We keep being asked for a scissor lift table that one person can push around a workshop. Print shops and sheet-metal shops stack work on 1200 x 800 mm boards, and their people bend down to it all day. The deck has to match the board. It carries up to 1000 kg spread over the board, comes down to 480 mm or lower, goes up to at least 1100 mm, and stays level within a degree. A full loaded lift should take no more than 25 seconds, about 30 times a shift, away from any socket; there's 230 V where it stands overnight.

It lives indoors on smooth concrete and has to stand still while it's being loaded. The grip should be 1.0 to 1.3 m off the floor. Over everything it has to fit a goods lift 1550 mm deep, and it should weigh under 300 kg empty. A quarter overload, put on it standing still, mustn't leave anything bent. Service people will have to reach under the raised table. Customers will ask about EN 1570-1, so tell me plainly where we fall short of it.

We'd make about 400 a year, in lots of a few dozen. To sell at around 3,000 euros, it has to leave the works for under 1,600. We're an ordinary metalworking firm with machining, sheet work, welding and painting. Around us are foundries, forges, press shops, moulders, platers and heat treaters, plus the usual hydraulic, electrical and drive dealers.

# The design

**What the brief turns into**

- The load is 9.81 kN. The table and half the scissor add about 0.9 kN, so 10.7 kN is lifted.
- Lifting 1000 kg through 620 mm in 25 s takes 9810 x 0.62 / 25 = 243 W. That is more than a person can keep up, so a foot pump is out.
- With 300 kg of truck, and the load counted on three of four wheels as is usual for castors, each needs a rating of 1300 / 3 = 433 kg.

**Getting low and high enough**

1. **One scissor stage.** Arms of 1120 mm between pivots fit under the 1200 mm deck. They swing from 6.0 to 54.2 degrees, which takes the deck from 430 to 1220 mm. A second stage would stack another pair of arms. At the same 100 mm depth, the lowered deck would stand near 530 mm, over the 480 mm limit.

2. **Hinges in front, trapped rollers behind.** Equal arms crossing at mid-length keep the deck level. Under load the lower rollers push up, not down, so each rail is a closed-in channel. The upper tracks are channels too, so the deck can't be lifted off its rollers. Each roller has 1 mm of play.

**Lifting from almost flat**

3. **One hydraulic cylinder in the middle.** A cylinder on each side would double the barrels, pins and hoses, and the cost aim rules that out. One cylinder needs a cross beam in the inner frame, an 80 x 80 x 6 hollow section.

4. **Lugs above the arm.** The rod eye sits 59 mm above the arm's centre line. With the table down, the cylinder then has a lever of 182 mm about the lower pivot. The force is 10.7 x 1114 / 182 = 65.5 kN. With the eye on the centre line the lever would be 99 mm and the force about 121 kN.

5. **Bore 70 mm, stroke 197 mm.** 65.5 kN on 3848 mm² is 170 bar. A 60 mm bore would need 232 bar. The relief valve is set to 195 bar, or 75 kN, which stops a lift from the lowest height at about 1160 kg. The 6 mm barrel wall then sees 19.5 x 70 / 12 = 114 MPa.

6. **The thrust stays inside the chassis.** The cylinder pushes its base pin rearward and the pivot lugs forward. Two 15 mm ties join the base pin to the front beam. At relief pressure each side pulls 34.5 kN over 174.5 mm, which bends the 140 x 40 x 5 beam to 115 MPa. Stiffeners plug-welded inside the beam back up the lugs.

7. **A 30 mm lower shaft.** About 30 kN a side acts 29 mm from the nearest bush's middle. That is 335 MPa in a 30 mm shaft and about 580 MPa in a 25 mm one. The other shafts stay at 25 mm; the base pin, at about 480 MPa, is hardened further.

**Arms and deck within the mass**

8. **Arms of 100 x 15 mm S355 plate.** Just behind the lift beam, the lowered arm carries 2.65 kN x 918 mm + 5.1 kN x 359 mm = 4.3 kN·m, or 170 MPa.

9. **A 4 mm deck folded to a pan.** It has a 70 mm skirt, two ribs and the two roller tracks. A flat 10 mm plate would weigh 75 kg against about 44 kg for the pan with its skirt and ribs, and would use up most of the room under the mass limit.

**Power away from a socket**

10. **Battery and pump under the chassis.** Between the table and the handle, the 165 mm battery alone would push the handle from 1479 to 1644 mm, too long for the goods lift. The box hangs between the beams instead.

11. **A bought 12 V, 800 W pack at 2.4 l/min.** The stroke takes 0.76 l, so a lift lasts 19 s. At about 80 A that is 0.42 Ah. Thirty lifts take 13 Ah from a 40 Ah battery, and a 6 A charger restores that overnight.

**People around it**

12. The table moves only while a pendant button is held. If one stuck, only the key under the chassis could stop the table on its way, so the pendant also has a latching emergency stop in the feed to both buttons. A check valve holds the height, and a hose-burst valve sits at the cylinder.

13. A prop on the far lower axle swings back and blocks the rollers against the rear ledge. It holds the empty table at 1205 mm.

14. Four 150 mm castors are rated at 450 kg each. The two at the handle swivel, and have brakes and toe guards.

15. The handle stands on a ledge 168 mm deep. On a 78 mm ledge its tube would pass 17.5 mm behind the lowered skirt and could crush a hand hooked over the deck's rear rim. Now the tube clears the skirt by 107 mm and the feet by 100 mm, which is what ISO 13854 gives a hand. Gussets 155 mm long carry the ledge out to the feet.

16. The pendant cable runs under the cross member. Over it, below the axle tube's path, it would turn on about 12 mm, and worn through there it could move the table with no button held, past the emergency stop. On its way underneath, every turn is wider than 4 x 7 = 28 mm.

**Making 400 a year without tooling**

Lots of a few dozen don't pay for press tools or patterns, so the cost aim points to cut, folded, sawn and turned pieces.

- **Deck, rails, tracks, ledge, box:** laser-cut and folded. Holes stay clear of the bends.
- **Arms, lugs, ties, prop:** laser-cut plate. Pivot holes are cut under size. Scissor, pivot-lug and table-lug bores are reamed in line after welding; the cylinder's lugs are drilled first and welded on a dummy pin.
- **Beams and tubes:** sawn stock, square cuts, drilled in jigs.
- **Pins and rollers:** turned. Only the three pins that take the cylinder's thrust are hard chromed; the rest are zinc plated.
- **Handle:** 32 x 2 tube, every bend on one 70 mm radius.
- **Cylinder:** turned from tube and bar, its base welded through the full wall, and proved at 300 bar.
- **Finish:** powder coat with bores, axle journals and threads masked; bushes go in afterwards.
- **Bought:** power pack, hose, seals, bushes, circlips, castors, battery, charger, switches, pendant and load plate.

**Putting it together**

1. Weld and coat the chassis, table and both scissor frames.
2. Bolt on the castors and guards, then the lid with its limit switch.
3. Press in bushes, fit prop and rollers, and feed the outer frame into the rails.
4. Nest the inner frame, shim it, and fit the lower shaft and centre pins. Shims fill the 4 mm side gaps down to 0.5 mm.
5. Build and prove the cylinder, with thread glue on gland and piston nut, and pin it at both ends.
6. Slide the table onto the upper rollers and pin its front.
7. Fill the box, screw it under the chassis and connect the hose.
8. With the table propped, lower the battery through the lid, clamp and connect it, and close the hatch.
9. Bolt on the handle, stick the load plate on the ledge, wire up, fill, bleed, set the relief valve and test under load.

**Check against the brief**

- **Deck 1200 x 800 mm:** met.
- **Height:** met, 430 to 1220 mm against 480 and 1100 mm.
- **1000 kg, spread:** calculated stresses are below yield; to be tested. Life isn't shown: with 30 lifts a shift, the fatigue of the lift beam's welds at 235 MPa must be worked out before release.
- **Quarter overload:** to be tested. In the welded frames the highest estimate is 235 MPa, in the lift beam at rated load, or 294 MPa with the overload, against 355 MPa yield. The lower shaft would see about 420 MPa and the rod pin about 490 MPa, both in tempered 42CrMo4, and the base pin about 600 MPa, which is why it is hardened further. If only three wheels carry the overload, each castor sees 1512 / 3 = 504 kg against its 450 kg rating, so its supplier must confirm the load it takes standing still.
- **Level within 1 degree:** roller play gives about 0.2 degrees; sag under load is to be tested.
- **Lift within 25 s:** 19 s at the pack's rated flow; to be tested.
- **30 lifts a shift and overnight charging:** met on paper; to be tested with an aged battery.
- **Standing still under load:** two braked castors; to be tested.
- **Pushed by one person:** not shown. The force to start and steer 1262 kg has to be worked out with the castor supplier's figures, then measured.
- **Grip height:** met, 1167 mm to the top of the tube, against 1.0 to 1.3 m.
- **Length:** met, 1479 mm against 1550 mm.
- **Mass under 300 kg:** the pieces add up to 262 kg, before oil and cables. That is inside the limit; weigh the first truck.
- **Service access:** met for an empty table only, which presses the prop with 0.9 x 0.76 = 0.7 kN; it buckles at about 12 kN. The prop isn't rated for a loaded one.
- **EN 1570-1:** missed. The lowered skirt comes within 33 mm of the ledge and of the front plate, and a hand can be trapped at either. A risk assessment is needed before sale under it, and the standard's other clauses have still to be gone through. Before release, a trip frame along the skirt's lower edge must stop the descent before a hand is trapped under it, with the deck still coming down to 480 mm or lower. Still to be worked out are the frame's travel, its switches, their cable from the moving table, and how far the table sinks after a trip.
- **Cost:** not costed. One cylinder, no press tools, bought hydraulics and selective chroming serve it, but parts and hours must be priced against the 1,600 euros before release.

Weak spots I accept:

- The deck is meant for a load spread over the board, not for a full load bunched in the middle. The load plate on the ledge forbids that.
- The charger window is uncovered and the castor beams are open at their ends.

One I don't accept: the trip frame isn't in the model yet, and the truck can't be released without it.

design.py (build123d, millimetres) builds the pieces and their assembly, and ends with product, the parts list, where each made piece names the folder of its shop programs. Its other words: bodies: what moves as one, the first standing still; joins: how the copies of a body hold; joints: a tree, each at 0 in the pose drawn; holds_by: the pair that keeps a setting, or hand, or load; stops: copies that meet at the end of a range; loops: pins that close a linkage; followers: pushed along until they touch; rolls: how it runs on the floor; cables: drawn only; order: each copy with the way it comes from, and how far; show: about six seconds of the product at work; along: threaded on before the wire is fixed; prop: only held or worked on; carries: the load of its use; yearly: how many are made in a year; spec: the ratings, loads, sizes and flows of such a product; turn: leaves its place by turning. Part 1 of 3:

FILE: design.py
"""Battery-hydraulic scissor lift trolley, 1000 kg, drawn fully raised. The handle is at the rear, +x."""
from math import acos, asin, atan2, cos, degrees, hypot, radians, sin, tan

from build123d import *


SIDES = (-1, 1)
ON_BASE = (Align.CENTER, Align.CENTER, Align.MIN)
HANGING = (Align.CENTER, Align.CENTER, Align.MAX)
CLEAR = {4: 4.5, 5: 5.5, 6: 6.6, 8: 9, 10: 11, 12: 13.5}  # clearance holes
CLINCH = {4: 5.4, 5: 6.4, 6: 8.7}  # holes for self-clinching nuts
CORNER = 1.5  # outside radius of a hollow section, in walls

# Table
DECK_L, DECK_W, DECK_T, SKIRT = 1200, 800, 4, 70
RAISED, LOWERED = 1220, 430
PIVOT_X, PIVOT_DROP, ACCESS_D = 32, 35, 32
TRACK_Y, TRACK_W, TRACK_T, TRACK_BEND = 189, 47, 5, 10
TRACK_ENTRY, ENTRY_R = 140, 4  # the lower flange starts at TRACK_ENTRY, near the pivot, where the track is hardly bent
RIB_H, RIB_T, RIB_Y = 60, 5, 300

# Chassis
BEAM_W, BEAM_H, BEAM_WALL, BEAM_Z, CHASSIS_W = 140, 40, 5, 200, 770
FRONT_X, REAR_X = 75, 1125
BED_Z, END_Z = BEAM_Z + BEAM_H, 327
FRONT_T, FRONT_LAP = 5, 15
LEDGE_X, LEDGE_W, LEDGE_T, LEDGE_R = 1188, 168, 5, 12  # deep enough to keep the handle a hand's width, 100, behind the skirt
GUSSET_L, GUSSET_H, GUSSET_TIP, GUSSET_Y = 155, 75, 20, 275
BACKING_X, BACKING_Y, BACKING_W, BACKING_T = 1312, 168, 45, 8  # under the handle's feet
RAIL_Y, RAIL_W, RAIL_H, RAIL_T = 325, 40, 75, 6
SILL_H, SILL_T, SILL_CUT = 50, 6, 28
CROSS_X, CROSS_W, CROSS_H, CROSS_WALL = 705, 80, 60, 6
LUG_L, LUG_T, LUG_R = 75, 20, 30
PLUG_XS, PLUG_D = (30, 120), 16  # a stiffener is plug-welded to both walls of the front beam under each pivot lug
HEEL_X = 75  # a third plug, in the upper wall only, ties the lug's rear end to the stiffener; plugs are dressed flush
STIFFENER, SEAM_R = (126, 28), 4  # it clears the smallest bore of EN 10219 and the tube's seam
NUT_HOLE, NUT_PILOT = 10.5, 0.9  # DIN 929 M8 weld nuts centre themselves by a collar
TIE_Y = 42
CABLE_D, GROMMET_D = 7, 12
LEDGE_HOLE, BEAM_HOLE_Y, LID_HOLE, CLIP_Y = (1320, 140), 140, (545, -195), 205

# Pins and bearings
PIN_D, PIN_PLAY = 25, 0.05
BUSH_D, BUSH_L, BUSH_FLANGE, BUSH_PRESS = 28, 20, 1.5, 0.07  # wrapped bushes 25 x 28, ISO 3547, pressed into H7 bores
FOOT_PIN, FOOT_BUSH_D, FOOT_BUSH_L = 30, 34, 30  # the lower pivot takes the cylinder's thrust, on two bushes 30 x 34 a side
LUG_HOLE = 25.25  # for the cylinder's pins; these lugs are drilled first, and welded on a dummy pin
GROOVES, PIN_END = {25: (23.9, 1.3), 30: (28.6, 1.6), 35: (33, 1.6)}, 5  # floor and width for DIN 471 circlips, by the shaft
SHIM_T, END_PLAY = 1, 0.3  # DIN 988 shim rings under the circlips; their thickness sets the end play
SIDE_GAP, SIDE_PLAY = 4, 0.5  # between the weldments at each pivot; shims chosen at assembly fill the gap down to the play
EDGE, PIN_EDGE = 1, 0.5  # chamfers

# Scissor; places on an arm are (along, across) from its centre pivot
ARM_L, ARM_W, ARM_T, ARM_END_R, ARM_KINK = 1120, 100, 15, 25, 440
INNER_Y, OUTER_Y = 195, 235  # inner faces of the arms; they pass with a finger gap of 25
FOOT_TUBE, FOOT_WALL, CENTRE_TUBE, AXLE_D, TUBE_WALL = 45, 6, 48, 35, 3
LIFT_BEAM, LIFT_WALL, LIFT_AT, EYE_AT, LIFT_LUG_Y = 80, 6, (-400, -5), (-322, 59), 30
BAR_W, BAR_H, BAR_WALL, BAR_ALONG = 60, 40, 3, 410  # the last is along the inner arms, when they lie on the bar
STRIKER_W, STRIKER_T, STRIKER_Y = 50, 5, -160
KEEPER_R, KEEPER_TIP_R, KEEPER_REACH, KEEPER_T, KEEPER_PLUG, PLUG_PLAY = 27, 11, 50, 5, 16, 0.3
LOWER_ROLLER, ROLLER_W, LOWER_OUT, JOURNAL = 62, 24, 37, 30  # under load the lower rollers bear on the rails' upper flanges
UPPER_ROLLER, UPPER_OUT = 2 * (PIVOT_DROP - DECK_T - TRACK_T), 8  # close inside the inner arms
PROP_L, PROP_W, PROP_T, PROP_HOLE = 465, 32, 8, 36  # the service prop swings on the far stub axle, behind its arm
PROP_SINK = 45  # a countersink toward the arm clears the 4 mm fillet weld round the stub axle's collar
REST_AT, REST_D, REST_L = 400, 12, 15  # the peg that it is stowed on

# Cylinder; lengths run from the base pin
ANCHOR = Vector(618, 0, 223)
BORE, BARREL_D, ROD_D, SLIDE_PLAY = 70, 82, 35, 0.15
BASE_BACK, BASE_FRONT, SPIGOT, BARREL_END = 28, 45, 5, 336  # the lowered piston stays 20 from the weld
WELD_ROOT, WELD_BEVEL = 72, 3  # a V of 60 degrees, welded through the whole wall onto the spigot and dressed flush to pass the ties
PORT_Z, PORT_TURN, PORT_D, PORT_DEPTH, OIL_WAY = 30, 40, 13.16, 11, 6  # Rc 1/4
GLAND_L, GLAND_RIM, GLAND_THREAD, THREAD_L, THREAD_PITCH, RELIEF = 40, 8, 75, 16, 2, 4  # M75 x 2
WIPER_D, WIPER_L, SPANNER_D = 45, 7, 6
VENT_D, VENT_R, BREATHER_L = 4.2, 29, 6  # tapped M5
PISTON_L, SEAL_D, SEAL_H, SEAL_W, SEAL_AT = 32, 60, 7, 8, 5  # polyurethane U-cup 60 x 70 x 7; the oil presses its heel on the groove's wall
RING_D, RING_W, RING_AT = 21, 3.3, 18  # O-ring 21 x 2.5
ROD_END, ROD_PITCH, ROD_RELIEF = 9, 1.5, 3  # M25 x 1.5 for the piston's nut; the relief lies inside the piston
PISTON_NUT_D, PISTON_NUT_H, PISTON_NUT_SLOT = 38, 7, (2, 5)  # DIN 981 KM5; it holds the rod in when the piston is on the gland
EYE_D, EYE_W, EYE_SEAT = 56, 58, 21

# Castors
WHEEL_D, WHEEL_W, TREAD, WHEEL_Y, TRAIL = 150, 46, 9, 325, 42
PLATE_L, PLATE_W, PLATE_T, BOLTS_X, BOLTS_Y, PAD_T = 120, 110, 5, 90, 88, 5
FORK_W, FORK_T, CROWN_Z, PEDAL_AT = 66, 5, 176, (-4, 158)
GUARD_L, GUARD_H, GUARD_T, GUARD_DROP, EAR_R = 166, 28, 2.5, 12, 16

# Handle; heights run up its plane from the feet
HANDLE_D, HANDLE_WALL, HANDLE_R, HANDLE_X, HANDLE_LEAN = 32, 2, 70, 1320, 10
FOOT_Y, WAIST_Z, GRIP_Z, LEG_IN, LEG_OUT = 185, 600, 825, 3, 18
FOOT_D, FOOT_H = 40, 12
HOLDER_Y, HOLDER_Z, HOLDER_H, HOLDER_T = 30, 458, 128, 3
PENDANT_AT, PENDANT_SCREWS, BUTTON_PITCH = (80, 515), 80, 31

# Box; places on its walls are (x, z), on its floor and lid (x, y)
BOX_X, BOX_L, BOX_Z, BOX_TOP, BOX_T = 435, 430, 60, 217, 2.5
BOX_SCREWS = [(305, 202), (500, 202)]
COVER_AT, COVER_L, COVER_H, COVER_RIM, THIN = (315, 119), 130, 100, 9, 1.5
GAUGE_AT, GAUGE_BODY, GAUGE_PITCH = (430, 107), (46, 26), 70
WINDOW_AT, WINDOW = (560, 87), 30
BRACKET_AT, BRACKET_H, BRACKET_PITCH, CHEEK = (588, 152), 50, 64, 32
CHARGER = (106, 36, 104)  # it hangs from the bracket down to the window
STRIP_XS, STRIP_Y, STRIP, STRIP_PITCH = (530, 630), -210, (25, 175, 5), 120
LID_X, LID_L, LID_W, NOTCH_X, NOTCH_YS = 95, 597, 540, 455, (-64, 105)
HOSE_GAP = (400, 76, 128)  # x and both y of the notch for the hose
FILLER_HOLE, BATTERY_HOLE = 70, (256, 175)  # in the lid, over the oil filler and the battery
HATCH, HATCH_PITCH = (292, 195), (276, 140)
LID_SCREWS = [(120, -175), (120, 175), (682, -90), (682, 175)]
SWITCH_AT, SWITCH_PITCH, LEVER_AT, LEVER_ROLLER, LEVER_MEETS = (600, -132), 36, (630, 257), 18, 75  # the last is along the striker, from the axle
BATTERY_AT, BATTERY, CLAMP_W, CLAMP_FOOT = (380, -165), (197, 165, 170), 60, 26
FOAM_W, FOAM_T, FOAM_SET = 20, 6, 4  # free and squeezed thickness
PACK_AT, PACK_PITCH, OUTLET, FILLER_X, LOCK_NUT = (425, 170), 82, (0, -55, 40), -150, 5
FUSE_AT, FUSE_PITCH, FLANGE_T = (315, -290), 84, 10
BRANCH_ATS, BRANCH_PITCH = [(240, -255), (628, 150)], 60  # the charger's fuse and the control fuse
ISOLATOR_AT, ISOLATOR_D, ISOLATOR_PITCH = (595, 110), 25, 50

# What follows from the sizes
PIVOT_Z, TOP_PIVOT_Z = BED_Z + RAIL_T + LOWER_ROLLER / 2, RAISED - PIVOT_DROP
END_ACROSS = ARM_W / 2 - ARM_END_R
SKEW = asin(2 * END_ACROSS / ARM_L)
END_ALONG = ARM_L / 2 * cos(SKEW)
UP, DOWN = (asin((height - PIVOT_DROP - PIVOT_Z) / ARM_L) for height in (RAISED, LOWERED))


def arm_frame(angle, way=1):
    """The inner (way 1) or outer (way -1) arms' frame, with the line of their pivots at angle."""
    return Pos(PIVOT_X + ARM_L / 2 * cos(angle), 0, PIVOT_Z + ARM_L / 2 * sin(angle)) * Rot(0, -way * degrees(angle - SKEW), 0)


def spot(frame, x, y, z):
    return (frame * Pos(x, y, z)).position


INNER, OUTER = arm_frame(UP), arm_frame(UP, -1)
ROLLER_X = PIVOT_X + ARM_L * cos(UP)
EYE, EYE_DOWN = (spot(arm_frame(angle), EYE_AT[0], 0, EYE_AT[1]) for angle in (UP, DOWN))
OPEN, RAM_WAY = (EYE - ANCHOR).length, (EYE - ANCHOR).normalized()
STROKE = OPEN - (EYE_DOWN - ANCHOR).length
RAM = Pos(ANCHOR) * Rot(0, degrees(atan2(RAM_WAY.X, RAM_WAY.Z)), 0)
PORT = RAM * Rot(0, 0, PORT_TURN) * Pos(BARREL_D / 2, 0, PORT_Z) * Rot(0, 90, 0)
BARREL_L, PISTON_Z = BARREL_END - BASE_FRONT, BARREL_END - GLAND_L - PISTON_L
THREAD_ROOT, OIL_DEPTH = GLAND_THREAD - 1.5 * THREAD_PITCH, BASE_FRONT + SPIGOT - PORT_Z + OIL_WAY
ROD_L, ROD_ROOT = OPEN - EYE_SEAT - PISTON_Z, PIN_D - 1.5 * ROD_PITCH
SHUT = 2 * (DOWN - SKEW)
BAR = Rot(0, -degrees(SHUT), 0) * Pos(BAR_ALONG, 0, -(ARM_W + BAR_H) / 2)  # in the outer frame; the lowered inner arms lie flat on its whole face
STRIKER_X = (BAR_ALONG + BAR_W / 2 + (END_ACROSS + STRIKER_T / 2) * sin(SHUT)) / cos(SHUT)
STRIKER_L = END_ALONG - AXLE_D / 2 - STRIKER_X
PROP = Pos(ROLLER_X, OUTER_Y + ARM_T + END_PLAY + PROP_T / 2, PIVOT_Z) * Rot(0, degrees(UP) - 180, 0)
PROP_SWING = 180 - degrees(UP - asin((PIVOT_Z - BED_Z - PROP_W / 2) / PROP_L))  # it then lies on the rear beam, and butts on the ledge
PROP_GROOVE = PROP_T + 2 * END_PLAY  # from the arm's face
FOOT_SEAT = 2 * FOOT_BUSH_L - ARM_T + 2  # bored into each end of the foot tube
LEVER_TIP = spot(OUTER, END_ALONG - LEVER_MEETS, STRIKER_Y, -END_ACROSS - STRIKER_T / 2 - LEVER_ROLLER / 2)
BOSS_L = OUTER_Y - INNER_Y - ARM_T - SIDE_GAP
LUG_Y, TABLE_LUG_Y = INNER_Y + ARM_T + SIDE_GAP, OUTER_Y + ARM_T + SIDE_GAP
GRIPS = {"Lower shaft": LUG_Y + LUG_T, "Upper shaft": TABLE_LUG_Y + ARM_T, "Base pin": TIE_Y + ARM_T, "Rod pin": LIFT_LUG_Y + ARM_T}
CLIP_GAP = SHIM_T + END_PLAY
AXLE_GROOVE = ROLLER_W + CLIP_GAP  # from the roller's inner face
SILL_X, SILL_END = FRONT_X + BEAM_W / 2, REAR_X - BEAM_W / 2
BOX_Y, FLOOR_Z = RAIL_Y - RAIL_T - SILL_T, BOX_Z + BOX_T
HANDLE = Pos(HANDLE_X, 0, END_Z + FOOT_H) * Rot(0, HANDLE_LEAN, 0)
WAIST_Y = FOOT_Y - WAIST_Z * tan(radians(LEG_IN))
HANDLE_SIDE = [(FOOT_Y, 0), (WAIST_Y, WAIST_Z), (WAIST_Y + (GRIP_Z - WAIST_Z) * tan(radians(LEG_OUT)), GRIP_Z)]
FOOT_SLANT = degrees(acos(cos(radians(LEG_IN)) * cos(radians(HANDLE_LEAN))))
FOOT_TURN = degrees(atan2(tan(radians(LEG_IN)), sin(radians(HANDLE_LEAN))))
PENDANT = HANDLE * Pos(HOLDER_T / 2, *PENDANT_AT) * Rot(0, 90, 0)


def grid(centre, pitch_u, pitch_v):
    """Two or four places about a centre."""
    return sorted({(centre[0] + i * pitch_u / 2, centre[1] + j * pitch_v / 2) for i in SIDES for j in SIDES})


CASTOR_HOLES = [hole for side in SIDES for hole in grid((0, side * WHEEL_Y), BOLTS_X, BOLTS_Y)]
COVER_SCREWS = grid(COVER_AT, COVER_L - 2 * COVER_RIM, COVER_H - 2 * COVER_RIM)
GAUGE_SCREWS, BRACKET_SCREWS, HATCH_SCREWS = grid(GAUGE_AT, GAUGE_PITCH, 0), grid(BRACKET_AT, BRACKET_PITCH, 0), grid(BATTERY_AT, *HATCH_PITCH)
ISOLATOR_SCREWS, SWITCH_SCREWS = grid(ISOLATOR_AT, ISOLATOR_PITCH, 0), grid(SWITCH_AT, SWITCH_PITCH, 0)
STRIPS = [Pos(x, STRIP_Y, FLOOR_Z) for x in STRIP_XS]
STRIPS += [Pos(x, y, FLOOR_Z) * Rot(0, 0, 90) for x, y in grid(BATTERY_AT, 0, BATTERY[1] + STRIP[0] + 0.4)]  # beside the battery
STRIP_SCREWS = [tuple(spot(place, 0, side * STRIP_PITCH / 2, 0))[:2] for place in STRIPS for side in SIDES]
CLAMP_PITCH = BATTERY[0] + CLAMP_FOOT + 8
CLAMP_SCREWS, PACK_BOLTS = grid(BATTERY_AT, CLAMP_PITCH, 0), grid(PACK_AT, 0, PACK_PITCH)
FUSE_SCREWS = grid(FUSE_AT, FUSE_PITCH, 0) + [hole for at in BRANCH_ATS for hole in grid(at, 0, BRANCH_PITCH)]
FILLER_AT = (PACK_AT[0] + FILLER_X, PACK_AT[1])
PLUGS = [(x - FRONT_X, side * (LUG_Y + LUG_T / 2)) for side in SIDES for x in PLUG_XS]
HEEL_PLUGS = grid((HEEL_X - FRONT_X, 0), 0, 2 * LUG_Y + LUG_T)


# Shapes that several pieces share
def folded(t, *middle, inside=None):
    """The section of sheet t thick, folded along a middle line; the inside radius is t unless given."""
    with BuildSketch() as section:
        with BuildLine():
            FilletPolyline(*middle, radius=(inside or t) + t / 2)
        trace(line_width=t)
    return section.sketch


def hollow_bar(w, h, wall, length):
    with BuildPart() as bar:
        with BuildSketch(Plane.XZ):
            RectangleRounded(w, h, CORNER * wall)
            RectangleRounded(w - 2 * wall, h - 2 * wall, (CORNER - 1) * wall, mode=Mode.SUBTRACT)
        extrude(amount=length / 2, both=True)
    return bar.part


def ring(d, bore, length, align=ON_BASE):
    with BuildPart() as piece:
        Cylinder(d / 2, length, align=align)
        Hole(bore / 2)
    return piece.part


def turned(*profile):
    """A piece turned about z from (diameter, z) corners."""
    with BuildPart() as piece:
        with BuildSketch(Plane.XZ):
            Polygon(*[(d / 2, z) for d, z in profile], align=None)
        revolve(axis=Axis.Z)
    return piece.part


def groove(z, floor, width):
    return Pos(0, 0, z) * ring(2 * floor, floor, width)


def bush_seat(d, lead_in):
    """A bore through an arm, chamfered on both faces."""
    z = ARM_T / 2
    return turned((0, -z), (d + 2 * lead_in, -z), (d, lead_in - z), (d, z - lead_in), (d + 2 * lead_in, z), (0, z))


def rounded_hull(*circles):
    """The outline that wraps (u, v, radius) circles, given anticlockwise."""
    with BuildSketch() as outline:
        corners = []
        for (u, v, r), (u2, v2, r2) in zip(circles, circles[1:] + circles[:1]):
            out = atan2(v2 - v, u2 - u) - acos((r - r2) / hypot(u2 - u, v2 - v))
            corners += [(u + r * cos(out), v + r * sin(out)), (u2 + r2 * cos(out), v2 + r2 * sin(out))]
        Polygon(*dict.fromkeys(corners), align=None)
        for u, v, r in circles:
            if r:
                with Locations((u, v)):
                    Circle(r)
    return outline.sketch


# Chassis
def make_rail():
    y, z = -RAIL_T / 2, (RAIL_H - RAIL_T) / 2
    with BuildPart() as rail:
        with BuildSketch(Plane.YZ.offset(FRONT_T)):
            add(folded(RAIL_T, (-RAIL_W, -z), (y, -z), (y, z), (-RAIL_W, z)))
        extrude(amount=LEDGE_X - FRONT_T)
        with Locations(Plane.XZ * Pos(PIVOT_X, 0)):
            Hole(ACCESS_D / 2)
    return rail.part


def make_sill():
    with BuildPart() as sill:
        with BuildSketch(Plane.XZ):
            Polygon((SILL_X, 0), (SILL_X, SILL_CUT - SILL_H), (SILL_X + SILL_CUT, -SILL_H), (SILL_END, -SILL_H), (SILL_END, 0), align=None)
            with Locations([(x, z - BED_Z) for x, z in BOX_SCREWS]):
                Circle(CLEAR[6] / 2, mode=Mode.SUBTRACT)
        extrude(amount=SILL_T / 2, both=True)
    return sill.part


def castor_beam():
    with BuildPart() as beam:
        add(hollow_bar(BEAM_W, BEAM_H, BEAM_WALL, CHASSIS_W))
        with Locations([(x, y, -BEAM_H / 2) for x, y in CASTOR_HOLES]):
            Hole(NUT_HOLE / 2, BEAM_H / 2)
    return beam.part


def make_front_beam():
    with BuildPart() as beam:
        add(castor_beam())
        with Locations([(x - FRONT_X, y, BEAM_H / 2) for x, y in LID_SCREWS[:2]]):
            Hole(5 / 2, BEAM_H / 2)
        with Locations(PLUGS):
            Hole(PLUG_D / 2)
        with Locations([(x, y, BEAM_H / 2) for x, y in HEEL_PLUGS]):
            Hole(PLUG_D / 2, BEAM_H / 2)
    return beam.part


def make_stiffener():
    with BuildPart() as stiffener:
        with BuildSketch(Plane.XZ):
            RectangleRounded(*STIFFENER, BEAM_WALL, align=(Align.CENTER, Align.MAX))
            with Locations((0, -STIFFENER[1])):
                SlotOverall(6 * SEAM_R, 2 * SEAM_R, mode=Mode.SUBTRACT)
        extrude(amount=LUG_T / 2, both=True)
    return stiffener.part


def make_rear_beam():
    with BuildPart() as beam:
        add(castor_beam())
        with Locations(Plane.YZ * Pos(BEAM_HOLE_Y, 0)):
            Hole(GROMMET_D / 2)
    return beam.part


def make_castor_pad():
    with BuildPart() as pad:
        with BuildSketch():
            RectangleRounded(PLATE_L + 6, PLATE_W + 4, 5)
            with GridLocations(BOLTS_X, BOLTS_Y, 2, 2):
                Circle(CLEAR[8] / 2, mode=Mode.SUBTRACT)
        extrude(amount=PAD_T)
    return pad.part


def make_front_plate():
    with BuildPart() as plate:
        with BuildSketch(Plane.YZ):
            RectangleRounded(CHASSIS_W, END_Z - BED_Z + FRONT_LAP, 2, align=(Align.CENTER, Align.MAX))
        extrude(amount=FRONT_T)
    return plate.part


def make_ledge():
    with BuildPart() as ledge:
        with BuildSketch(Plane.XZ):
            add(folded(LEDGE_T, (LEDGE_T / 2, BED_Z - END_Z), (LEDGE_T / 2, -LEDGE_T / 2), (LEDGE_W, -LEDGE_T / 2)))
        extrude(amount=CHASSIS_W / 2, both=True)
        fillet(ledge.edges().filter_by(Axis.Z).group_by(Axis.X)[-1], LEDGE_R)
        with Locations(grid((HANDLE_X - LEDGE_X, 0), 0, 2 * FOOT_Y)):
            Hole(CLEAR[12] / 2)
        with Locations((LEDGE_HOLE[0] - LEDGE_X, LEDGE_HOLE[1])):
            Hole(GROMMET_D / 2)
    return ledge.part


def make_gusset():
    with BuildPart() as gusset:
        with BuildSketch(Plane.XZ):
            Polygon((LEDGE_T, 0), (0, -LEDGE_T), (0, -GUSSET_H), (4, -GUSSET_H), (GUSSET_L, -GUSSET_TIP), (GUSSET_L, 0), align=None)
        extrude(amount=RAIL_T / 2, both=True)
    return gusset.part


def make_backing():  # takes a handle foot's moment to the gusset
    with BuildPart() as backing:
        Box(BACKING_W, GUSSET_Y - RAIL_T / 2 - BACKING_Y, BACKING_T, align=(Align.CENTER, Align.MIN, Align.CENTER))
        with Locations((HANDLE_X - BACKING_X, FOOT_Y - BACKING_Y)):
            Hole(CLEAR[12] / 2)
    return backing.part

def make_cross_member():
    with BuildPart() as member:
        add(hollow_bar(CROSS_W, CROSS_H, CROSS_WALL, 2 * BOX_Y))
        with Locations([(x - CROSS_X, y, CROSS_H / 2) for x, y in LID_SCREWS[2:]]):
            Hole(5 / 2, CROSS_H / 2)
    return member.part


def make_tie():  # carries the cylinder's thrust back to the front beam
    front, rear, top = SILL_X - ANCHOR.X, CROSS_X - CROSS_W / 2 - ANCHOR.X, BED_Z - ANCHOR.Z
    with BuildPart() as tie:
        with BuildSketch(Plane.XZ):
            Polygon((front, top), (front, top - BEAM_H), (rear, top - CROSS_H), (rear, top), align=None)
            Circle(LUG_R)
            Circle(LUG_HOLE / 2, mode=Mode.SUBTRACT)
        extrude(amount=ARM_T / 2, both=True)
    return tie.part

def make_pivot_lug():
    with BuildPart() as lug:
        with BuildSketch(Plane.XZ):
            with Locations((FRONT_T - PIVOT_X, BED_Z - PIVOT_Z)):
                Rectangle(LUG_L, RAIL_H, align=Align.MIN)
            Circle(FOOT_PIN / 2, mode=Mode.SUBTRACT)
        extrude(amount=LUG_T / 2, both=True)
    return lug.part


def make_cable_clip():
    rise = CABLE_D + THIN
    with BuildPart() as clip:
        with BuildSketch(Plane.YZ):
            add(folded(THIN, (-24, THIN / 2), (-8, THIN / 2), (-8, rise), (12, rise)))
        extrude(amount=10, both=True)
    return clip.part


# Table
def make_deck():
    bend = 2 * DECK_T
    with BuildPart() as deck:
        for plane, span, length in (Plane.YZ, DECK_W, DECK_L), (Plane.XZ, DECK_L, DECK_W):
            u = (span - DECK_T) / 2
            with BuildSketch(plane):
                add(folded(DECK_T, (-u, -SKIRT), (-u, -DECK_T / 2), (u, -DECK_T / 2), (u, -SKIRT)))
            extrude(amount=length / 2 - bend, both=True)
        with Locations([(x, 0, -bend) for x, _ in grid((0, 0), DECK_L - DECK_T, 0)]):  # the skirts close the corners; their welds are not drawn
            Box(DECK_T, DECK_W - 2 * DECK_T - 1, SKIRT - bend, align=HANGING)
        with Locations([(0, y, -bend) for _, y in grid((0, 0), 0, DECK_W - DECK_T)]):
            Box(DECK_L, DECK_T, SKIRT - bend, align=HANGING)
        with Locations(Plane.XZ * Pos(PIVOT_X - DECK_L / 2, -PIVOT_DROP)):
            Hole(ACCESS_D / 2)
    return deck.part


def make_near_track():
    y, depth = TRACK_W - TRACK_T / 2, UPPER_ROLLER + 1 + 2 * TRACK_T
    with BuildPart() as track:
        with BuildSketch(Plane.YZ.offset(DECK_T + LUG_L)):
            add(folded(TRACK_T, (0, -TRACK_T / 2), (y, -TRACK_T / 2), (y, TRACK_T / 2 - depth), (0, TRACK_T / 2 - depth), inside=TRACK_BEND))
        extrude(amount=DECK_L - 3 * DECK_T - LUG_L)
        with BuildSketch(Plane.XZ):  # the roller enters here
            with Locations((0, -depth)):
                RectangleRounded(2 * TRACK_ENTRY, 2 * (TRACK_BEND + TRACK_T + ENTRY_R + 1), ENTRY_R)
        extrude(amount=-TRACK_W, mode=Mode.SUBTRACT)
    return track.part


def make_far_track():
    return mirror(make_near_track(), Plane.XZ)


def make_rib():
    with BuildPart() as rib:
        with BuildSketch(Plane.XZ) as outline:
            with Locations((DECK_L / 2, 0)):
                Rectangle(DECK_L - 2 * DECK_T, RIB_H, align=(Align.CENTER, Align.MAX))
            chamfer(outline.vertices().group_by(Axis.Y)[-1], DECK_T)
            with Locations((PIVOT_X, DECK_T - PIVOT_DROP)):
                Circle(ACCESS_D / 2, mode=Mode.SUBTRACT)
        extrude(amount=RIB_T / 2, both=True)
    return rib.part


def make_table_lug():
    top, front = PIVOT_DROP - DECK_T, DECK_T - PIVOT_X
    with BuildPart() as lug:
        with BuildSketch(Plane.XZ):
            add(rounded_hull((0, 0, -front), (front + LUG_L, 0, 0), (front + LUG_L, top, 0), (front + DECK_T, top, 0), (front, top - DECK_T, 0)))
            Circle(PIN_D / 2, mode=Mode.SUBTRACT)
        extrude(amount=ARM_T / 2, both=True)
    return lug.part


# Scissor
def arm():
    with BuildPart() as plate:
        with BuildSketch(Plane.XZ):
            add(rounded_hull((-END_ALONG, -END_ACROSS, ARM_END_R), (ARM_KINK, -ARM_W / 2, 0), (END_ALONG, END_ACROSS, ARM_END_R), (-ARM_KINK, ARM_W / 2, 0)))
            with Locations((END_ALONG, END_ACROSS)):
                Circle(PIN_D / 2, mode=Mode.SUBTRACT)
        extrude(amount=ARM_T / 2, both=True)
    return plate.part


def make_inner_arm():
    with BuildPart() as plate:
        add(arm())
        with Locations(Plane.XZ):
            Hole(BUSH_D / 2)
        with Locations(Plane.XZ * Pos(-END_ALONG, -END_ACROSS)):
            add(bush_seat(FOOT_BUSH_D, PIN_EDGE), mode=Mode.SUBTRACT)
    return plate.part


def make_outer_arm():
    with BuildPart() as plate:
        add(arm(), rotation=(180, 0, 0))
        with Locations(Plane.XZ):
            Hole(PIN_D / 2)
        with Locations(Plane.XZ * Pos(KEEPER_REACH, 0)):
            Hole(8 / 2)
        with Locations(Plane.XZ * Pos(-END_ALONG, END_ACROSS)):
            add(bush_seat(BUSH_D, BUSH_FLANGE), mode=Mode.SUBTRACT)
    return plate.part


def make_foot_tube():
    with BuildPart() as tube:
        add(ring(FOOT_TUBE, FOOT_TUBE - 2 * FOOT_WALL, 2 * INNER_Y, Align.CENTER))
        with Locations((0, 0, -INNER_Y), (0, 0, INNER_Y)):  # seats for the bushes, in line with the arms'
            Hole(FOOT_BUSH_D / 2, FOOT_SEAT)
    return tube.part


def make_centre_tube():
    return ring(CENTRE_TUBE, CENTRE_TUBE - 2 * TUBE_WALL, 2 * INNER_Y, Align.CENTER)


def make_axle_tube():
    return ring(AXLE_D, AXLE_D - 2 * TUBE_WALL, 2 * OUTER_Y, Align.CENTER)


def make_centre_boss():
    return turned((BUSH_D, 0), (CENTRE_TUBE, 0), (CENTRE_TUBE, BOSS_L), (BUSH_D + 2 * BUSH_FLANGE, BOSS_L), (BUSH_D, BOSS_L - BUSH_FLANGE))


def make_lift_beam():
    return hollow_bar(LIFT_BEAM, LIFT_BEAM, LIFT_WALL, 2 * INNER_Y)


def make_stop_bar():
    return hollow_bar(BAR_W, BAR_H, BAR_WALL, 2 * OUTER_Y)


def make_lift_lug():
    u, v, half = LIFT_AT[0] - EYE_AT[0], LIFT_AT[1] - EYE_AT[1], LIFT_BEAM / 2
    toe = CORNER * LIFT_WALL - half
    with BuildPart() as lug:
        with BuildSketch(Plane.XZ):
            add(rounded_hull((0, 0, LUG_R), (u + toe, v + half + 8, 0), (u + toe, v + toe, 0), (u + half + 8, v + toe, 0)))
            with Locations((u, v)):
                RectangleRounded(LIFT_BEAM, LIFT_BEAM, CORNER * LIFT_WALL, mode=Mode.SUBTRACT)
            Circle(LUG_HOLE / 2, mode=Mode.SUBTRACT)
        extrude(amount=ARM_T / 2, both=True)
    return lug.part


def make_striker():
    with BuildPart() as striker:
        Box(STRIKER_L, STRIKER_W, STRIKER_T, align=(Align.MIN, Align.CENTER, Align.CENTER))
    return striker.part


def make_prop():
    with BuildPart() as prop:
        with BuildSketch(Plane.XZ):
            SlotCenterPoint((PROP_L / 2, 0), (0, 0), PROP_W)
            add(rounded_hull((0, 0, ARM_END_R), (2 * PROP_W, -PROP_W / 2, 0), (2 * PROP_W, PROP_W / 2, 0)))
        extrude(amount=PROP_T / 2, both=True)
        with Locations(Plane.XZ.offset(PROP_T / 2)):
            CounterSinkHole(PROP_HOLE / 2, PROP_SINK / 2, counter_sink_angle=90)
    return prop.part


def make_prop_rest():
    with BuildPart() as rest:
        Cylinder(REST_D / 2, REST_L, align=ON_BASE)
    return rest.part


def axle(out):
    """Its spigot stands in the arm, and its collar is fillet-welded to it; the roller runs this far out from the arm's face."""
    with BuildPart() as piece:
        with Locations((0, 0, -ARM_T)):
            Cylinder((PIN_D - PIN_PLAY) / 2, ARM_T + out + JOURNAL, align=ON_BASE)
        chamfer(piece.edges().filter_by(GeomType.CIRCLE), EDGE)
        Cylinder(AXLE_D / 2, out - END_PLAY, align=ON_BASE)
        add(groove(out + AXLE_GROOVE, *GROOVES[PIN_D]), mode=Mode.SUBTRACT)
    return piece.part


def make_stub_axle():
    with BuildPart() as stub:
        add(axle(LOWER_OUT))
        add(groove(PROP_GROOVE, *GROOVES[AXLE_D]), mode=Mode.SUBTRACT)  # for the prop's circlip
    return stub.part


def make_upper_axle():
    return axle(UPPER_OUT)


def roller(d):
    with BuildPart() as piece:
        Cylinder(d / 2, ROLLER_W, align=ON_BASE)
        Hole(BUSH_D / 2)
        chamfer(piece.edges().filter_by(GeomType.CIRCLE), EDGE)
    return piece.part


def make_lower_roller():
    return roller(LOWER_ROLLER)


def make_upper_roller():
    return roller(UPPER_ROLLER)


def make_centre_pin():
    with BuildPart() as pin:
        Cylinder((PIN_D - PIN_PLAY) / 2, ARM_T + SIDE_GAP + BOSS_L, align=HANGING)
        chamfer(pin.edges().sort_by(Axis.Z)[0], EDGE)
        Cylinder((KEEPER_PLUG - PLUG_PLAY) / 2, KEEPER_T + EDGE, align=ON_BASE)
        chamfer(pin.edges().sort_by(Axis.Z)[-1], EDGE)
    return pin.part


def make_keeper():
    with BuildPart() as keeper:
        with BuildSketch():
            add(rounded_hull((0, 0, KEEPER_R), (KEEPER_REACH, 0, KEEPER_TIP_R)))
            Circle(KEEPER_PLUG / 2, mode=Mode.SUBTRACT)
            with Locations((KEEPER_REACH, 0)):
                Circle(CLEAR[8] / 2, mode=Mode.SUBTRACT)
        extrude(amount=KEEPER_T)
    return keeper.part


def shaft(grip, d=PIN_D):  # a circlip at each end, grip from the middle
    floor, width = GROOVES[d]
    with BuildPart() as piece:
        Cylinder((d - PIN_PLAY) / 2, 2 * (grip + PIN_END))
        chamfer(piece.edges().filter_by(GeomType.CIRCLE), PIN_EDGE)
        add([groove(grip + CLIP_GAP, floor, width), groove(-grip - CLIP_GAP - width, floor, width)], mode=Mode.SUBTRACT)
    return piece.part


def make_lower_shaft():
    return shaft(GRIPS["Lower shaft"], FOOT_PIN)


def make_upper_shaft():
    return shaft(GRIPS["Upper shaft"])


def make_base_pin():
    return shaft(GRIPS["Base pin"])


def make_rod_pin():
    return shaft(GRIPS["Rod pin"])


# Cylinder, single-acting
def make_cylinder_base():
    with BuildPart() as base:
        add(turned((0, -BASE_BACK), (BARREL_D - 4 * EDGE, -BASE_BACK), (BARREL_D, 2 * EDGE - BASE_BACK), (BARREL_D, BASE_FRONT - WELD_BEVEL),
                   (WELD_ROOT, BASE_FRONT), (0, BASE_FRONT)))
        Cylinder((BORE - SLIDE_PLAY) / 2, BASE_FRONT + SPIGOT, align=ON_BASE)
        with Locations(Plane.XZ):
            Hole(BUSH_D / 2)
        with Locations((0, 0, BASE_FRONT + SPIGOT)):
            Hole(OIL_WAY / 2, OIL_DEPTH)
        with Locations(RAM.inverse() * PORT):
            Hole(PORT_D / 2, PORT_DEPTH + 2)
            Hole(OIL_WAY / 2, BARREL_D / 2)
    return base.part


def make_barrel():
    neck = BARREL_L - THREAD_L - RELIEF
    return turned((BORE, 0), (WELD_ROOT, 0), (BARREL_D, WELD_BEVEL), (BARREL_D, BARREL_L), (GLAND_THREAD, BARREL_L),
                  (GLAND_THREAD, neck), (BORE + 2 * EDGE, neck), (BORE, neck - 3 * EDGE))


def make_gland():
    nose = BORE - SLIDE_PLAY
    with BuildPart() as gland:
        add(turned((ROD_D, -GLAND_L), (nose - 2 * EDGE, -GLAND_L), (nose, EDGE - GLAND_L), (nose, -THREAD_L), (THREAD_ROOT, -THREAD_L),
                   (GLAND_THREAD, (GLAND_THREAD - THREAD_ROOT) / 2 - THREAD_L), (GLAND_THREAD, -RELIEF), (THREAD_ROOT, -RELIEF), (THREAD_ROOT, 0),
                   (BARREL_D, 0), (BARREL_D, GLAND_RIM - EDGE), (BARREL_D - 2 * EDGE, GLAND_RIM), (ROD_D, GLAND_RIM)))
        with Locations((0, 0, GLAND_RIM)):
            Hole(WIPER_D / 2, WIPER_L)
            with Locations((-VENT_R, 0)):
                Hole(VENT_D / 2)
                Hole(5 / 2, BREATHER_L + 2)
            with Locations((0, -VENT_R), (0, VENT_R)):
                Hole(SPANNER_D / 2, GLAND_RIM)
    return gland.part


def make_piston():
    with BuildPart() as piston:
        Cylinder((BORE - SLIDE_PLAY) / 2, PISTON_L, align=ON_BASE)
        Hole(PIN_D / 2)
        chamfer(piston.edges().filter_by(GeomType.CIRCLE), EDGE)
        add(groove(SEAL_AT, SEAL_D, SEAL_W), mode=Mode.SUBTRACT)
    return piston.part


def make_rod():
    with BuildPart() as rod:
        with Locations((0, 0, -ROD_END)):
            Cylinder((PIN_D - PIN_PLAY) / 2, ROD_END + PISTON_L, align=ON_BASE)
        chamfer(rod.edges().sort_by(Axis.Z)[0], EDGE)
        with Locations((0, 0, PISTON_L)):
            Cylinder((ROD_D - SLIDE_PLAY) / 2, ROD_L - PISTON_L, align=ON_BASE)
        chamfer(rod.edges().filter_by(GeomType.CIRCLE).filter_by_position(Axis.Z, PISTON_L, PISTON_L).sort_by(SortBy.RADIUS)[-1], EDGE)
        add([groove(EDGE, ROD_ROOT, ROD_RELIEF), groove(RING_AT, RING_D, RING_W)], mode=Mode.SUBTRACT)
    return rod.part


def make_rod_eye():
    with BuildPart() as eye:
        with Locations(Plane.XZ):
            Cylinder(EYE_D / 2, EYE_W)
            Hole(BUSH_D / 2)
        with Locations((0, 0, -EYE_SEAT)):
            Cylinder(ROD_D / 2, EYE_D, align=HANGING, mode=Mode.SUBTRACT)
    return eye.part


# Handle
def make_handle():
    with BuildPart() as handle:
        with BuildLine(Plane.YZ) as path:
            FilletPolyline(*[(-y, z) for y, z in HANDLE_SIDE], *HANDLE_SIDE[::-1], radius=HANDLE_R)
        with BuildSketch(path.wire() ^ 0):
            Circle(HANDLE_D / 2)
            Circle(HANDLE_D / 2 - HANDLE_WALL, mode=Mode.SUBTRACT)
        sweep(path=path.wire())
    return handle.part


def make_handle_foot():
    with BuildPart() as foot:
        Cylinder(FOOT_D / 2, 2 * FOOT_H, align=ON_BASE)
        Hole(12 / 2)
        split(bisect_by=Plane(Pos(0, 0, FOOT_H) * Rot(0, FOOT_SLANT, 0)), keep=Keep.BOTTOM)
    return foot.part


def make_pendant_plate():
    edge = [(FOOT_Y - z * tan(radians(LEG_IN)) - HANDLE_D / 2 / cos(radians(LEG_IN)), z) for z in (HOLDER_Z, HOLDER_Z + HOLDER_H)]
    with BuildPart() as plate:
        with BuildSketch(Plane.YZ) as outline:
            Polygon(*edge, (HOLDER_Y, HOLDER_Z + HOLDER_H), (HOLDER_Y, HOLDER_Z), align=None)
            fillet(outline.vertices().group_by(Axis.X)[0], 4)
            with Locations(grid(PENDANT_AT, 0, PENDANT_SCREWS)):
                Circle(CLEAR[4] / 2, mode=Mode.SUBTRACT)
        extrude(amount=HOLDER_T / 2, both=True)
    return plate.part


# Box and guards
def make_box():
    y, z = BOX_Y - BOX_T / 2, BOX_Z + BOX_T / 2
    with BuildPart() as box:
        with BuildSketch(Plane.YZ.offset(BOX_X)):
            add(folded(BOX_T, (-y, BOX_TOP), (-y, z), (y, z), (y, BOX_TOP)))
        extrude(amount=BOX_L / 2, both=True)
        near, far, floor = Plane.XZ.offset(y), Plane.XZ.offset(-y), Plane.XY.offset(z)
        for plane, d, places in ((near, CLINCH[6], BOX_SCREWS), (far, CLINCH[6], BOX_SCREWS),
                                 (near, CLINCH[4], COVER_SCREWS + GAUGE_SCREWS), (near, CLEAR[5], BRACKET_SCREWS),
                                 (far, CLEAR[5], ISOLATOR_SCREWS), (far, ISOLATOR_D + 1, [ISOLATOR_AT]),
                                 (floor, CLEAR[5], STRIP_SCREWS + FUSE_SCREWS), (floor, CLEAR[6], CLAMP_SCREWS), (floor, CLEAR[10], PACK_BOLTS)):
            with Locations([plane * Pos(place) for place in places]):
                Cylinder(d / 2, 2 * BOX_T, mode=Mode.SUBTRACT)
        with BuildSketch(near):
            for place, (w, h) in (COVER_AT, (COVER_L - 4 * COVER_RIM, COVER_H - 4 * COVER_RIM)), (GAUGE_AT, GAUGE_BODY), (WINDOW_AT, (WINDOW, WINDOW)):
                with Locations(place):
                    RectangleRounded(w, h, 1.5)
        extrude(amount=BOX_T, both=True, mode=Mode.SUBTRACT)
    return box.part


def make_cover():
    with BuildPart() as cover:
        with BuildSketch():
            RectangleRounded(COVER_L, COVER_H, 4)
            with GridLocations(COVER_L - 2 * COVER_RIM, COVER_H - 2 * COVER_RIM, 2, 2):
                Circle(CLEAR[4] / 2, mode=Mode.SUBTRACT)
        extrude(amount=THIN)
    return cover.part

def make_lid():
    with BuildPart() as lid:
        with BuildSketch() as outline:
            with Locations((LID_X, 0)):
                Rectangle(LID_L, LID_W, align=(Align.MIN, Align.CENTER))
            with Locations((NOTCH_X, NOTCH_YS[0])):
                Rectangle(LID_L, NOTCH_YS[1] - NOTCH_YS[0], align=Align.MIN, mode=Mode.SUBTRACT)
            with Locations(HOSE_GAP[:2]):
                Rectangle(NOTCH_X - HOSE_GAP[0] + 20, HOSE_GAP[2] - HOSE_GAP[1], align=Align.MIN, mode=Mode.SUBTRACT)
            with Locations(BATTERY_AT):
                Rectangle(*BATTERY_HOLE, mode=Mode.SUBTRACT)
            fillet(outline.vertices(), 4)
            for d, places in ((CLEAR[5], LID_SCREWS), (CLINCH[4], SWITCH_SCREWS), (CLINCH[5], HATCH_SCREWS), (GROMMET_D, [LID_HOLE]),
                              (FILLER_HOLE, [FILLER_AT])):
                with Locations(places):
                    Circle(d / 2, mode=Mode.SUBTRACT)
        extrude(amount=THIN)
    return lid.part


def make_hatch():  # over the battery
    with BuildPart() as hatch:
        with BuildSketch():
            RectangleRounded(*HATCH, 4)
            with GridLocations(*HATCH_PITCH, 2, 2):
                Circle(CLEAR[5] / 2, mode=Mode.SUBTRACT)
        extrude(amount=THIN)
    return hatch.part

def make_battery_clamp():  # its origin is under the battery's middle
    x, top = (BATTERY[0] + THIN) / 2, BATTERY[2] + FOAM_SET + THIN / 2
    with BuildPart() as clamp:
        with BuildSketch(Plane.XZ):
            add(folded(THIN, (x + CLAMP_FOOT, THIN / 2), (x, THIN / 2), (x, top), (x - CLAMP_FOOT, top)))
        extrude(amount=CLAMP_W / 2, both=True)
        with BuildSketch():  # the slot lets it be set against the battery
            with Locations((CLAMP_PITCH / 2, 0)):
                SlotOverall(10, CLEAR[6])
        extrude(amount=THIN, mode=Mode.SUBTRACT)
    return clamp.part


def make_charger_bracket():
    x = (CHARGER[0] + BOX_T) / 2
    with BuildPart() as bracket:
        with BuildSketch():
            add(folded(BOX_T, (-x, CHEEK), (-x, BOX_T / 2), (x, BOX_T / 2), (x, CHEEK)))
        extrude(amount=BRACKET_H / 2, both=True)
        with Locations([Plane.XZ * Pos(place) for place in grid((0, 0), BRACKET_PITCH, 0)]):
            Hole(CLINCH[5] / 2)
        with Locations(Plane.YZ * Pos(CHEEK - 10, 0)):
            Hole(CLEAR[4] / 2)
    return bracket.part


def make_floor_strip():
    with BuildPart() as strip:
        Box(*STRIP, align=ON_BASE)
        with GridLocations(0, STRIP_PITCH, 1, 2):
            Hole(5 / 2)
    return strip.part


def make_toe_guard():  # half of the hoop; its origin is on the axle, in the wheel's middle plane
    x, y = (GUARD_L - GUARD_T) / 2, -(FORK_W + GUARD_T) / 2
    with BuildPart() as guard:
        with BuildSketch(Plane.XY.offset(-GUARD_DROP)):
            add(folded(GUARD_T, (-x, 0), (-x, y), (x, y), (x, 0)))
        extrude(amount=-GUARD_H)
        with BuildSketch(Plane.XZ.offset(FORK_W / 2)) as ear:
            with Locations((0, -GUARD_DROP)):
                Rectangle(GUARD_L / 2, GUARD_H, align=(Align.CENTER, Align.MAX))
            add(rounded_hull((0, 0, EAR_R), (-1.8 * EAR_R, -GUARD_DROP - GUARD_H, 0), (1.8 * EAR_R, -GUARD_DROP - GUARD_H, 0)))
            fillet(ear.vertices().filter_by_position(Axis.Y, -GUARD_DROP, -GUARD_DROP).sort_by(Axis.X)[1:3], 12)
            Circle(12.5 / 2, mode=Mode.SUBTRACT)
        extrude(amount=GUARD_T)
    return guard.part


# Bought castors; their origin is on the floor, under the middle of the plate
def castor_plate(top):
    with BuildPart() as plate:
        with BuildSketch(Plane.XY.offset(top)):
            RectangleRounded(PLATE_L, PLATE_W, 10)
            with GridLocations(BOLTS_X, BOLTS_Y, 2, 2):
                Circle(CLEAR[8] / 2, mode=Mode.SUBTRACT)
        extrude(amount=-PLATE_T)
    return plate.part


def make_fixed_fork():
    top = BEAM_Z - PAD_T - PLATE_T
    with BuildPart() as fork:
        add(castor_plate(BEAM_Z - PAD_T))
        for side in SIDES:
            with BuildSketch(Plane.XZ.offset(side * (FORK_W - FORK_T) / 2)):
                add(rounded_hull((0, WHEEL_D / 2, 19), (52, top, 0), (-52, top, 0)))
            extrude(amount=FORK_T / 2, both=True)
            with BuildSketch(Plane.XZ.offset(side * FORK_W / 2)):  # the pressed rib
                add(rounded_hull((0, WHEEL_D / 2, 16), (28, top, 0), (-28, top, 0)))
            extrude(amount=side * 2)
            with BuildSketch(Plane.XZ.offset(side * FORK_W / 2)):
                with Locations((0, WHEEL_D / 2)):
                    RegularPolygon(9, 6, major_radius=False)
            extrude(amount=side * 8)
        with Locations(Plane.XZ * Pos(0, WHEEL_D / 2)):
            Cylinder(10, FORK_W)
    return fork.part


def make_swivel_plate():
    with BuildPart() as plate:
        add(castor_plate(BEAM_Z))
        add(turned((0, CROWN_Z + 0.2), (70, CROWN_Z + 0.2), (78, CROWN_Z + 4), (78, CROWN_Z + 11), (70, CROWN_Z + 14), (70, BEAM_Z - 1), (0, BEAM_Z - 1)))
        with Locations((0, 0, CROWN_Z + 1)):  # king pin, riveted under the crown
            Cylinder(8, FORK_T + 2, align=HANGING)
        with Locations((0, 0, CROWN_Z - FORK_T - 0.2)):
            Cylinder(13, 3, align=HANGING)
    return plate.part


def make_swivel_fork():
    with BuildPart() as fork:
        with BuildSketch(Plane.XZ):
            add(rounded_hull((TRAIL, WHEEL_D / 2, 17), (TRAIL + 13, CROWN_Z, 0), (-30, CROWN_Z, 0), (10, CROWN_Z - 30, 40)))
            with Locations((0, CROWN_Z)):
                Rectangle(WHEEL_D, WHEEL_D, align=(Align.CENTER, Align.MIN), mode=Mode.SUBTRACT)
        extrude(amount=FORK_W / 2, both=True)
        fillet(fork.edges().filter_by(Axis.X).group_by(Axis.Z)[-1], FORK_T)
        with Locations((0, 0, CROWN_Z - FORK_T)):
            Box(WHEEL_D, FORK_W - 2 * FORK_T, WHEEL_D, align=HANGING, mode=Mode.SUBTRACT)
            Cylinder(8.1, 2 * FORK_T, mode=Mode.SUBTRACT)
        with Locations(Plane.XZ * Pos(TRAIL, WHEEL_D / 2)):
            Cylinder(10, FORK_W)
            Hole(12.5 / 2)
        with Locations(Plane.XZ * Pos(PEDAL_AT)):
            Hole(4.1)
        for side in SIDES:  # the seam of the brake's housing
            with Locations(Pos(TRAIL - 15, side * FORK_W / 2, WHEEL_D / 2) * Rot(0, -4, 0)):
                Box(2, 2, WHEEL_D, align=ON_BASE, mode=Mode.SUBTRACT)
        with BuildSketch(Plane.XZ.offset(FORK_W / 2)):  # the brake's stop bolt
            with Locations((TRAIL - 4, CROWN_Z - 15)):
                RegularPolygon(5, 6, major_radius=False)
        extrude(amount=4)
    return fork.part


def make_brake_pedal():
    with BuildPart() as pedal:
        with BuildSketch(Plane.XZ.offset(-FORK_W / 2 - 1)):
            add(rounded_hull((0, 0, 8), (88, -12, 4)))
            add(rounded_hull((88, -12, 4), (106, -4, 4)))
        extrude(amount=-4)
        with Locations(Pos(106, FORK_W / 2 + 3, -1) * Rot(0, -20, 0)):
            Cylinder(11, 4)
        with Locations(Plane.XZ):
            Cylinder(4, FORK_W + 6)
        with BuildSketch(Plane.XZ.offset(FORK_W / 2 + 0.5)):
            RegularPolygon(6.5, 6, major_radius=False)
        extrude(amount=6)
        Box(60, WHEEL_W - 10, 3, align=(Align.MIN, Align.CENTER, Align.CENTER))  # the shoe
    return pedal.part


def make_wheel_centre():
    rim, hub = WHEEL_D - 2 * TREAD, FORK_W / 2 - FORK_T - 0.3
    half = [(20.2, hub), (36, hub), (36, hub - 3), (52, hub - 3), (58, 6), (rim - 18, 6), (rim - 12, WHEEL_W / 2), (rim, WHEEL_W / 2), (rim, 8), (rim + 4, 8)]
    return turned(*half, *[(d, -z) for d, z in half[::-1]])


def make_tread():
    with BuildPart() as tread:
        Cylinder(WHEEL_D / 2, WHEEL_W)
        fillet(tread.edges().filter_by(GeomType.CIRCLE), 6)
        Hole(WHEEL_D / 2 - TREAD)
        add(make_wheel_centre(), mode=Mode.SUBTRACT)
    return tread.part


# Bought hydraulic and electric units
def make_power_pack():
    with BuildPart() as pack:
        Box(50, 110, 130, align=ON_BASE)  # manifold
        with Locations(Plane.YZ * Pos(0, 68, -25)):
            Cylinder(60, 165, align=HANGING)  # tank
        with Locations(Plane.YZ * Pos(0, 60, 25)):
            Cylinder(42, 140, align=ON_BASE)  # motor
        with Locations((FILLER_X, 0, 120)):
            Cylinder(15, 50, align=ON_BASE)  # filler neck and breather cap
        with Locations((90, 0, 98)):
            Box(60, 44, 40, align=ON_BASE)  # contactor, with the control terminals
            with GridLocations(36, 0, 2, 1):
                Cylinder(4, 52, align=ON_BASE)
        with Locations(Plane.XZ * Pos(0, 50, -55)):
            Cylinder(18, 45, align=HANGING)  # lowering valve
        with Locations(Pos(OUTLET) * Rot(90, 0, 0)):
            Hole(16.66 / 2, 14)  # G 3/8 pressure port
        with Locations(Rot(180, 0, 0)):
            with GridLocations(0, PACK_PITCH, 1, 2):
                Hole(10 / 2, 22)
    return pack.part


def elbow(thread, lock=0):
    """An elbow block with the hose's swivel nut and ferrule, which point along -x. On a parallel thread a lock nut presses its O-ring on the port."""
    hose = Plane.YZ * Pos(0, 13 + lock)
    with BuildPart() as fitting:
        with Locations((0, 0, 1 + lock)):
            Cylinder(thread / 2, PORT_DEPTH + lock, align=HANGING)
            Box(22, 22, 22, align=ON_BASE)
        if lock:
            add(nut(OIL_WAY, 22, lock))
        with BuildSketch(hose * Pos(0, 0, -11)):
            RegularPolygon(9.5, 6, major_radius=False)
        extrude(amount=-18)
        with Locations(hose):
            Cylinder(8.5, 62, align=HANGING)
            Cylinder(OIL_WAY / 2, 62, align=HANGING, mode=Mode.SUBTRACT)
        with Locations((0, 0, 17 + lock)):
            Cylinder(OIL_WAY / 2, 40, align=HANGING, mode=Mode.SUBTRACT)
    return fitting.part


def make_piston_seal():
    return turned((SEAL_D, SEAL_H), (SEAL_D, 2), (SEAL_D - 1.2, 0), (SEAL_D + 3, 0), ((SEAL_D + BORE) / 2, 3), (BORE - 3, 0), (BORE + 1.2, 0), (BORE, 2), (BORE, SEAL_H))


def make_wiper():
    return turned((ROD_D + 1, 0), (WIPER_D + 0.2, 0), (WIPER_D + 0.2, WIPER_L), (ROD_D - 1.4, WIPER_L), (ROD_D, WIPER_L - 3))


def make_breather():
    with BuildPart() as breather:
        with BuildSketch():
            RegularPolygon(4, 6, major_radius=False)
        extrude(amount=5)
        Cylinder(5 / 2, BREATHER_L, align=HANGING)
        with Locations((0, 0, 5)):
            Hole(1.5)
    return breather.part


def make_battery():
    with BuildPart() as battery:
        Box(*BATTERY, align=ON_BASE)
        with Locations([(x, y + 60, BATTERY[2] - 20) for x, y in grid((0, 0), BATTERY[0] - 40, 0)]):
            Box(40, 45, 20, align=ON_BASE, mode=Mode.SUBTRACT)
            Cylinder(7, 6, align=ON_BASE)
    return battery.part


def make_charger():  # its origin is level with its screws
    with BuildPart() as charger:
        with Locations((0, 0, BRACKET_H / 2)):
            Box(*CHARGER, align=HANGING)
        fillet(charger.edges().filter_by(Axis.X), 4)
        with Locations([Rot(0, side * 90, 0) * Pos(0, -6, CHARGER[0] / 2) for side in SIDES]):
            Hole(4 / 2, 11)
        inlet = Plane.XZ.offset(CHARGER[1] / 2) * Pos(WINDOW_AT[0] - BRACKET_AT[0], WINDOW_AT[1] - BRACKET_AT[1])
        with BuildSketch(inlet):  # IEC 60320 C8, facing the window: the lead's connector goes straight in, and no flex touches steel
            SlotOverall(17.2, 8.6)
            with GridLocations(8.6, 0, 2, 1):
                Circle(1.2, mode=Mode.SUBTRACT)
        extrude(amount=-15.5, mode=Mode.SUBTRACT)
    return charger.part


def fuse_holder(pitch):
    with BuildPart() as holder:
        Box(pitch + 16, 28, FLANGE_T, align=ON_BASE)
        Box(pitch - 50, 20, 26, align=ON_BASE)
        with GridLocations(pitch - 34, 0, 2, 1):
            Cylinder(4, 30, align=ON_BASE)
        with GridLocations(pitch, 0, 2, 1):
            Hole(CLEAR[5] / 2)
    return holder.part


def make_isolator():
    with BuildPart() as isolator:
        with BuildSketch():
            SlotOverall(ISOLATOR_PITCH + 16, 40)
        extrude(amount=-FLANGE_T)
        Cylinder(19, 34, align=HANGING)
        with GridLocations(0, 22, 1, 2):
            Cylinder(4, 48, align=HANGING)
        Cylinder(ISOLATOR_D / 2, 18, align=ON_BASE)
        with Locations((0, 0, 18)):
            Hole(6.1, 16)
        with GridLocations(ISOLATOR_PITCH, 0, 2, 1):
            Hole(CLEAR[5] / 2)
    return isolator.part


def make_isolator_key():  # without the bayonet pin that keeps it in
    with BuildPart() as key:
        Cylinder(6, 24, align=ON_BASE)
        with Locations((0, 0, 18)):
            Box(44, 8, 16, align=ON_BASE)
    return key.part


def make_gauge():
    with BuildPart() as gauge:
        with BuildSketch():
            SlotOverall(GAUGE_PITCH + 16, 44)
            with GridLocations(GAUGE_PITCH, 0, 2, 1):
                Circle(CLEAR[4] / 2, mode=Mode.SUBTRACT)
        extrude(amount=3)
        Box(52, 34, 6, align=ON_BASE)
        with Locations((-4, 0, 6)):
            Box(26, 9, 2, mode=Mode.SUBTRACT)  # the bar display
        with Locations((16, -5, 6), (16, 5, 6)):
            Cylinder(2.5, 2)  # charging lamps
        Box(GAUGE_BODY[0] - 1, GAUGE_BODY[1] - 1, 22, align=HANGING)
    return gauge.part
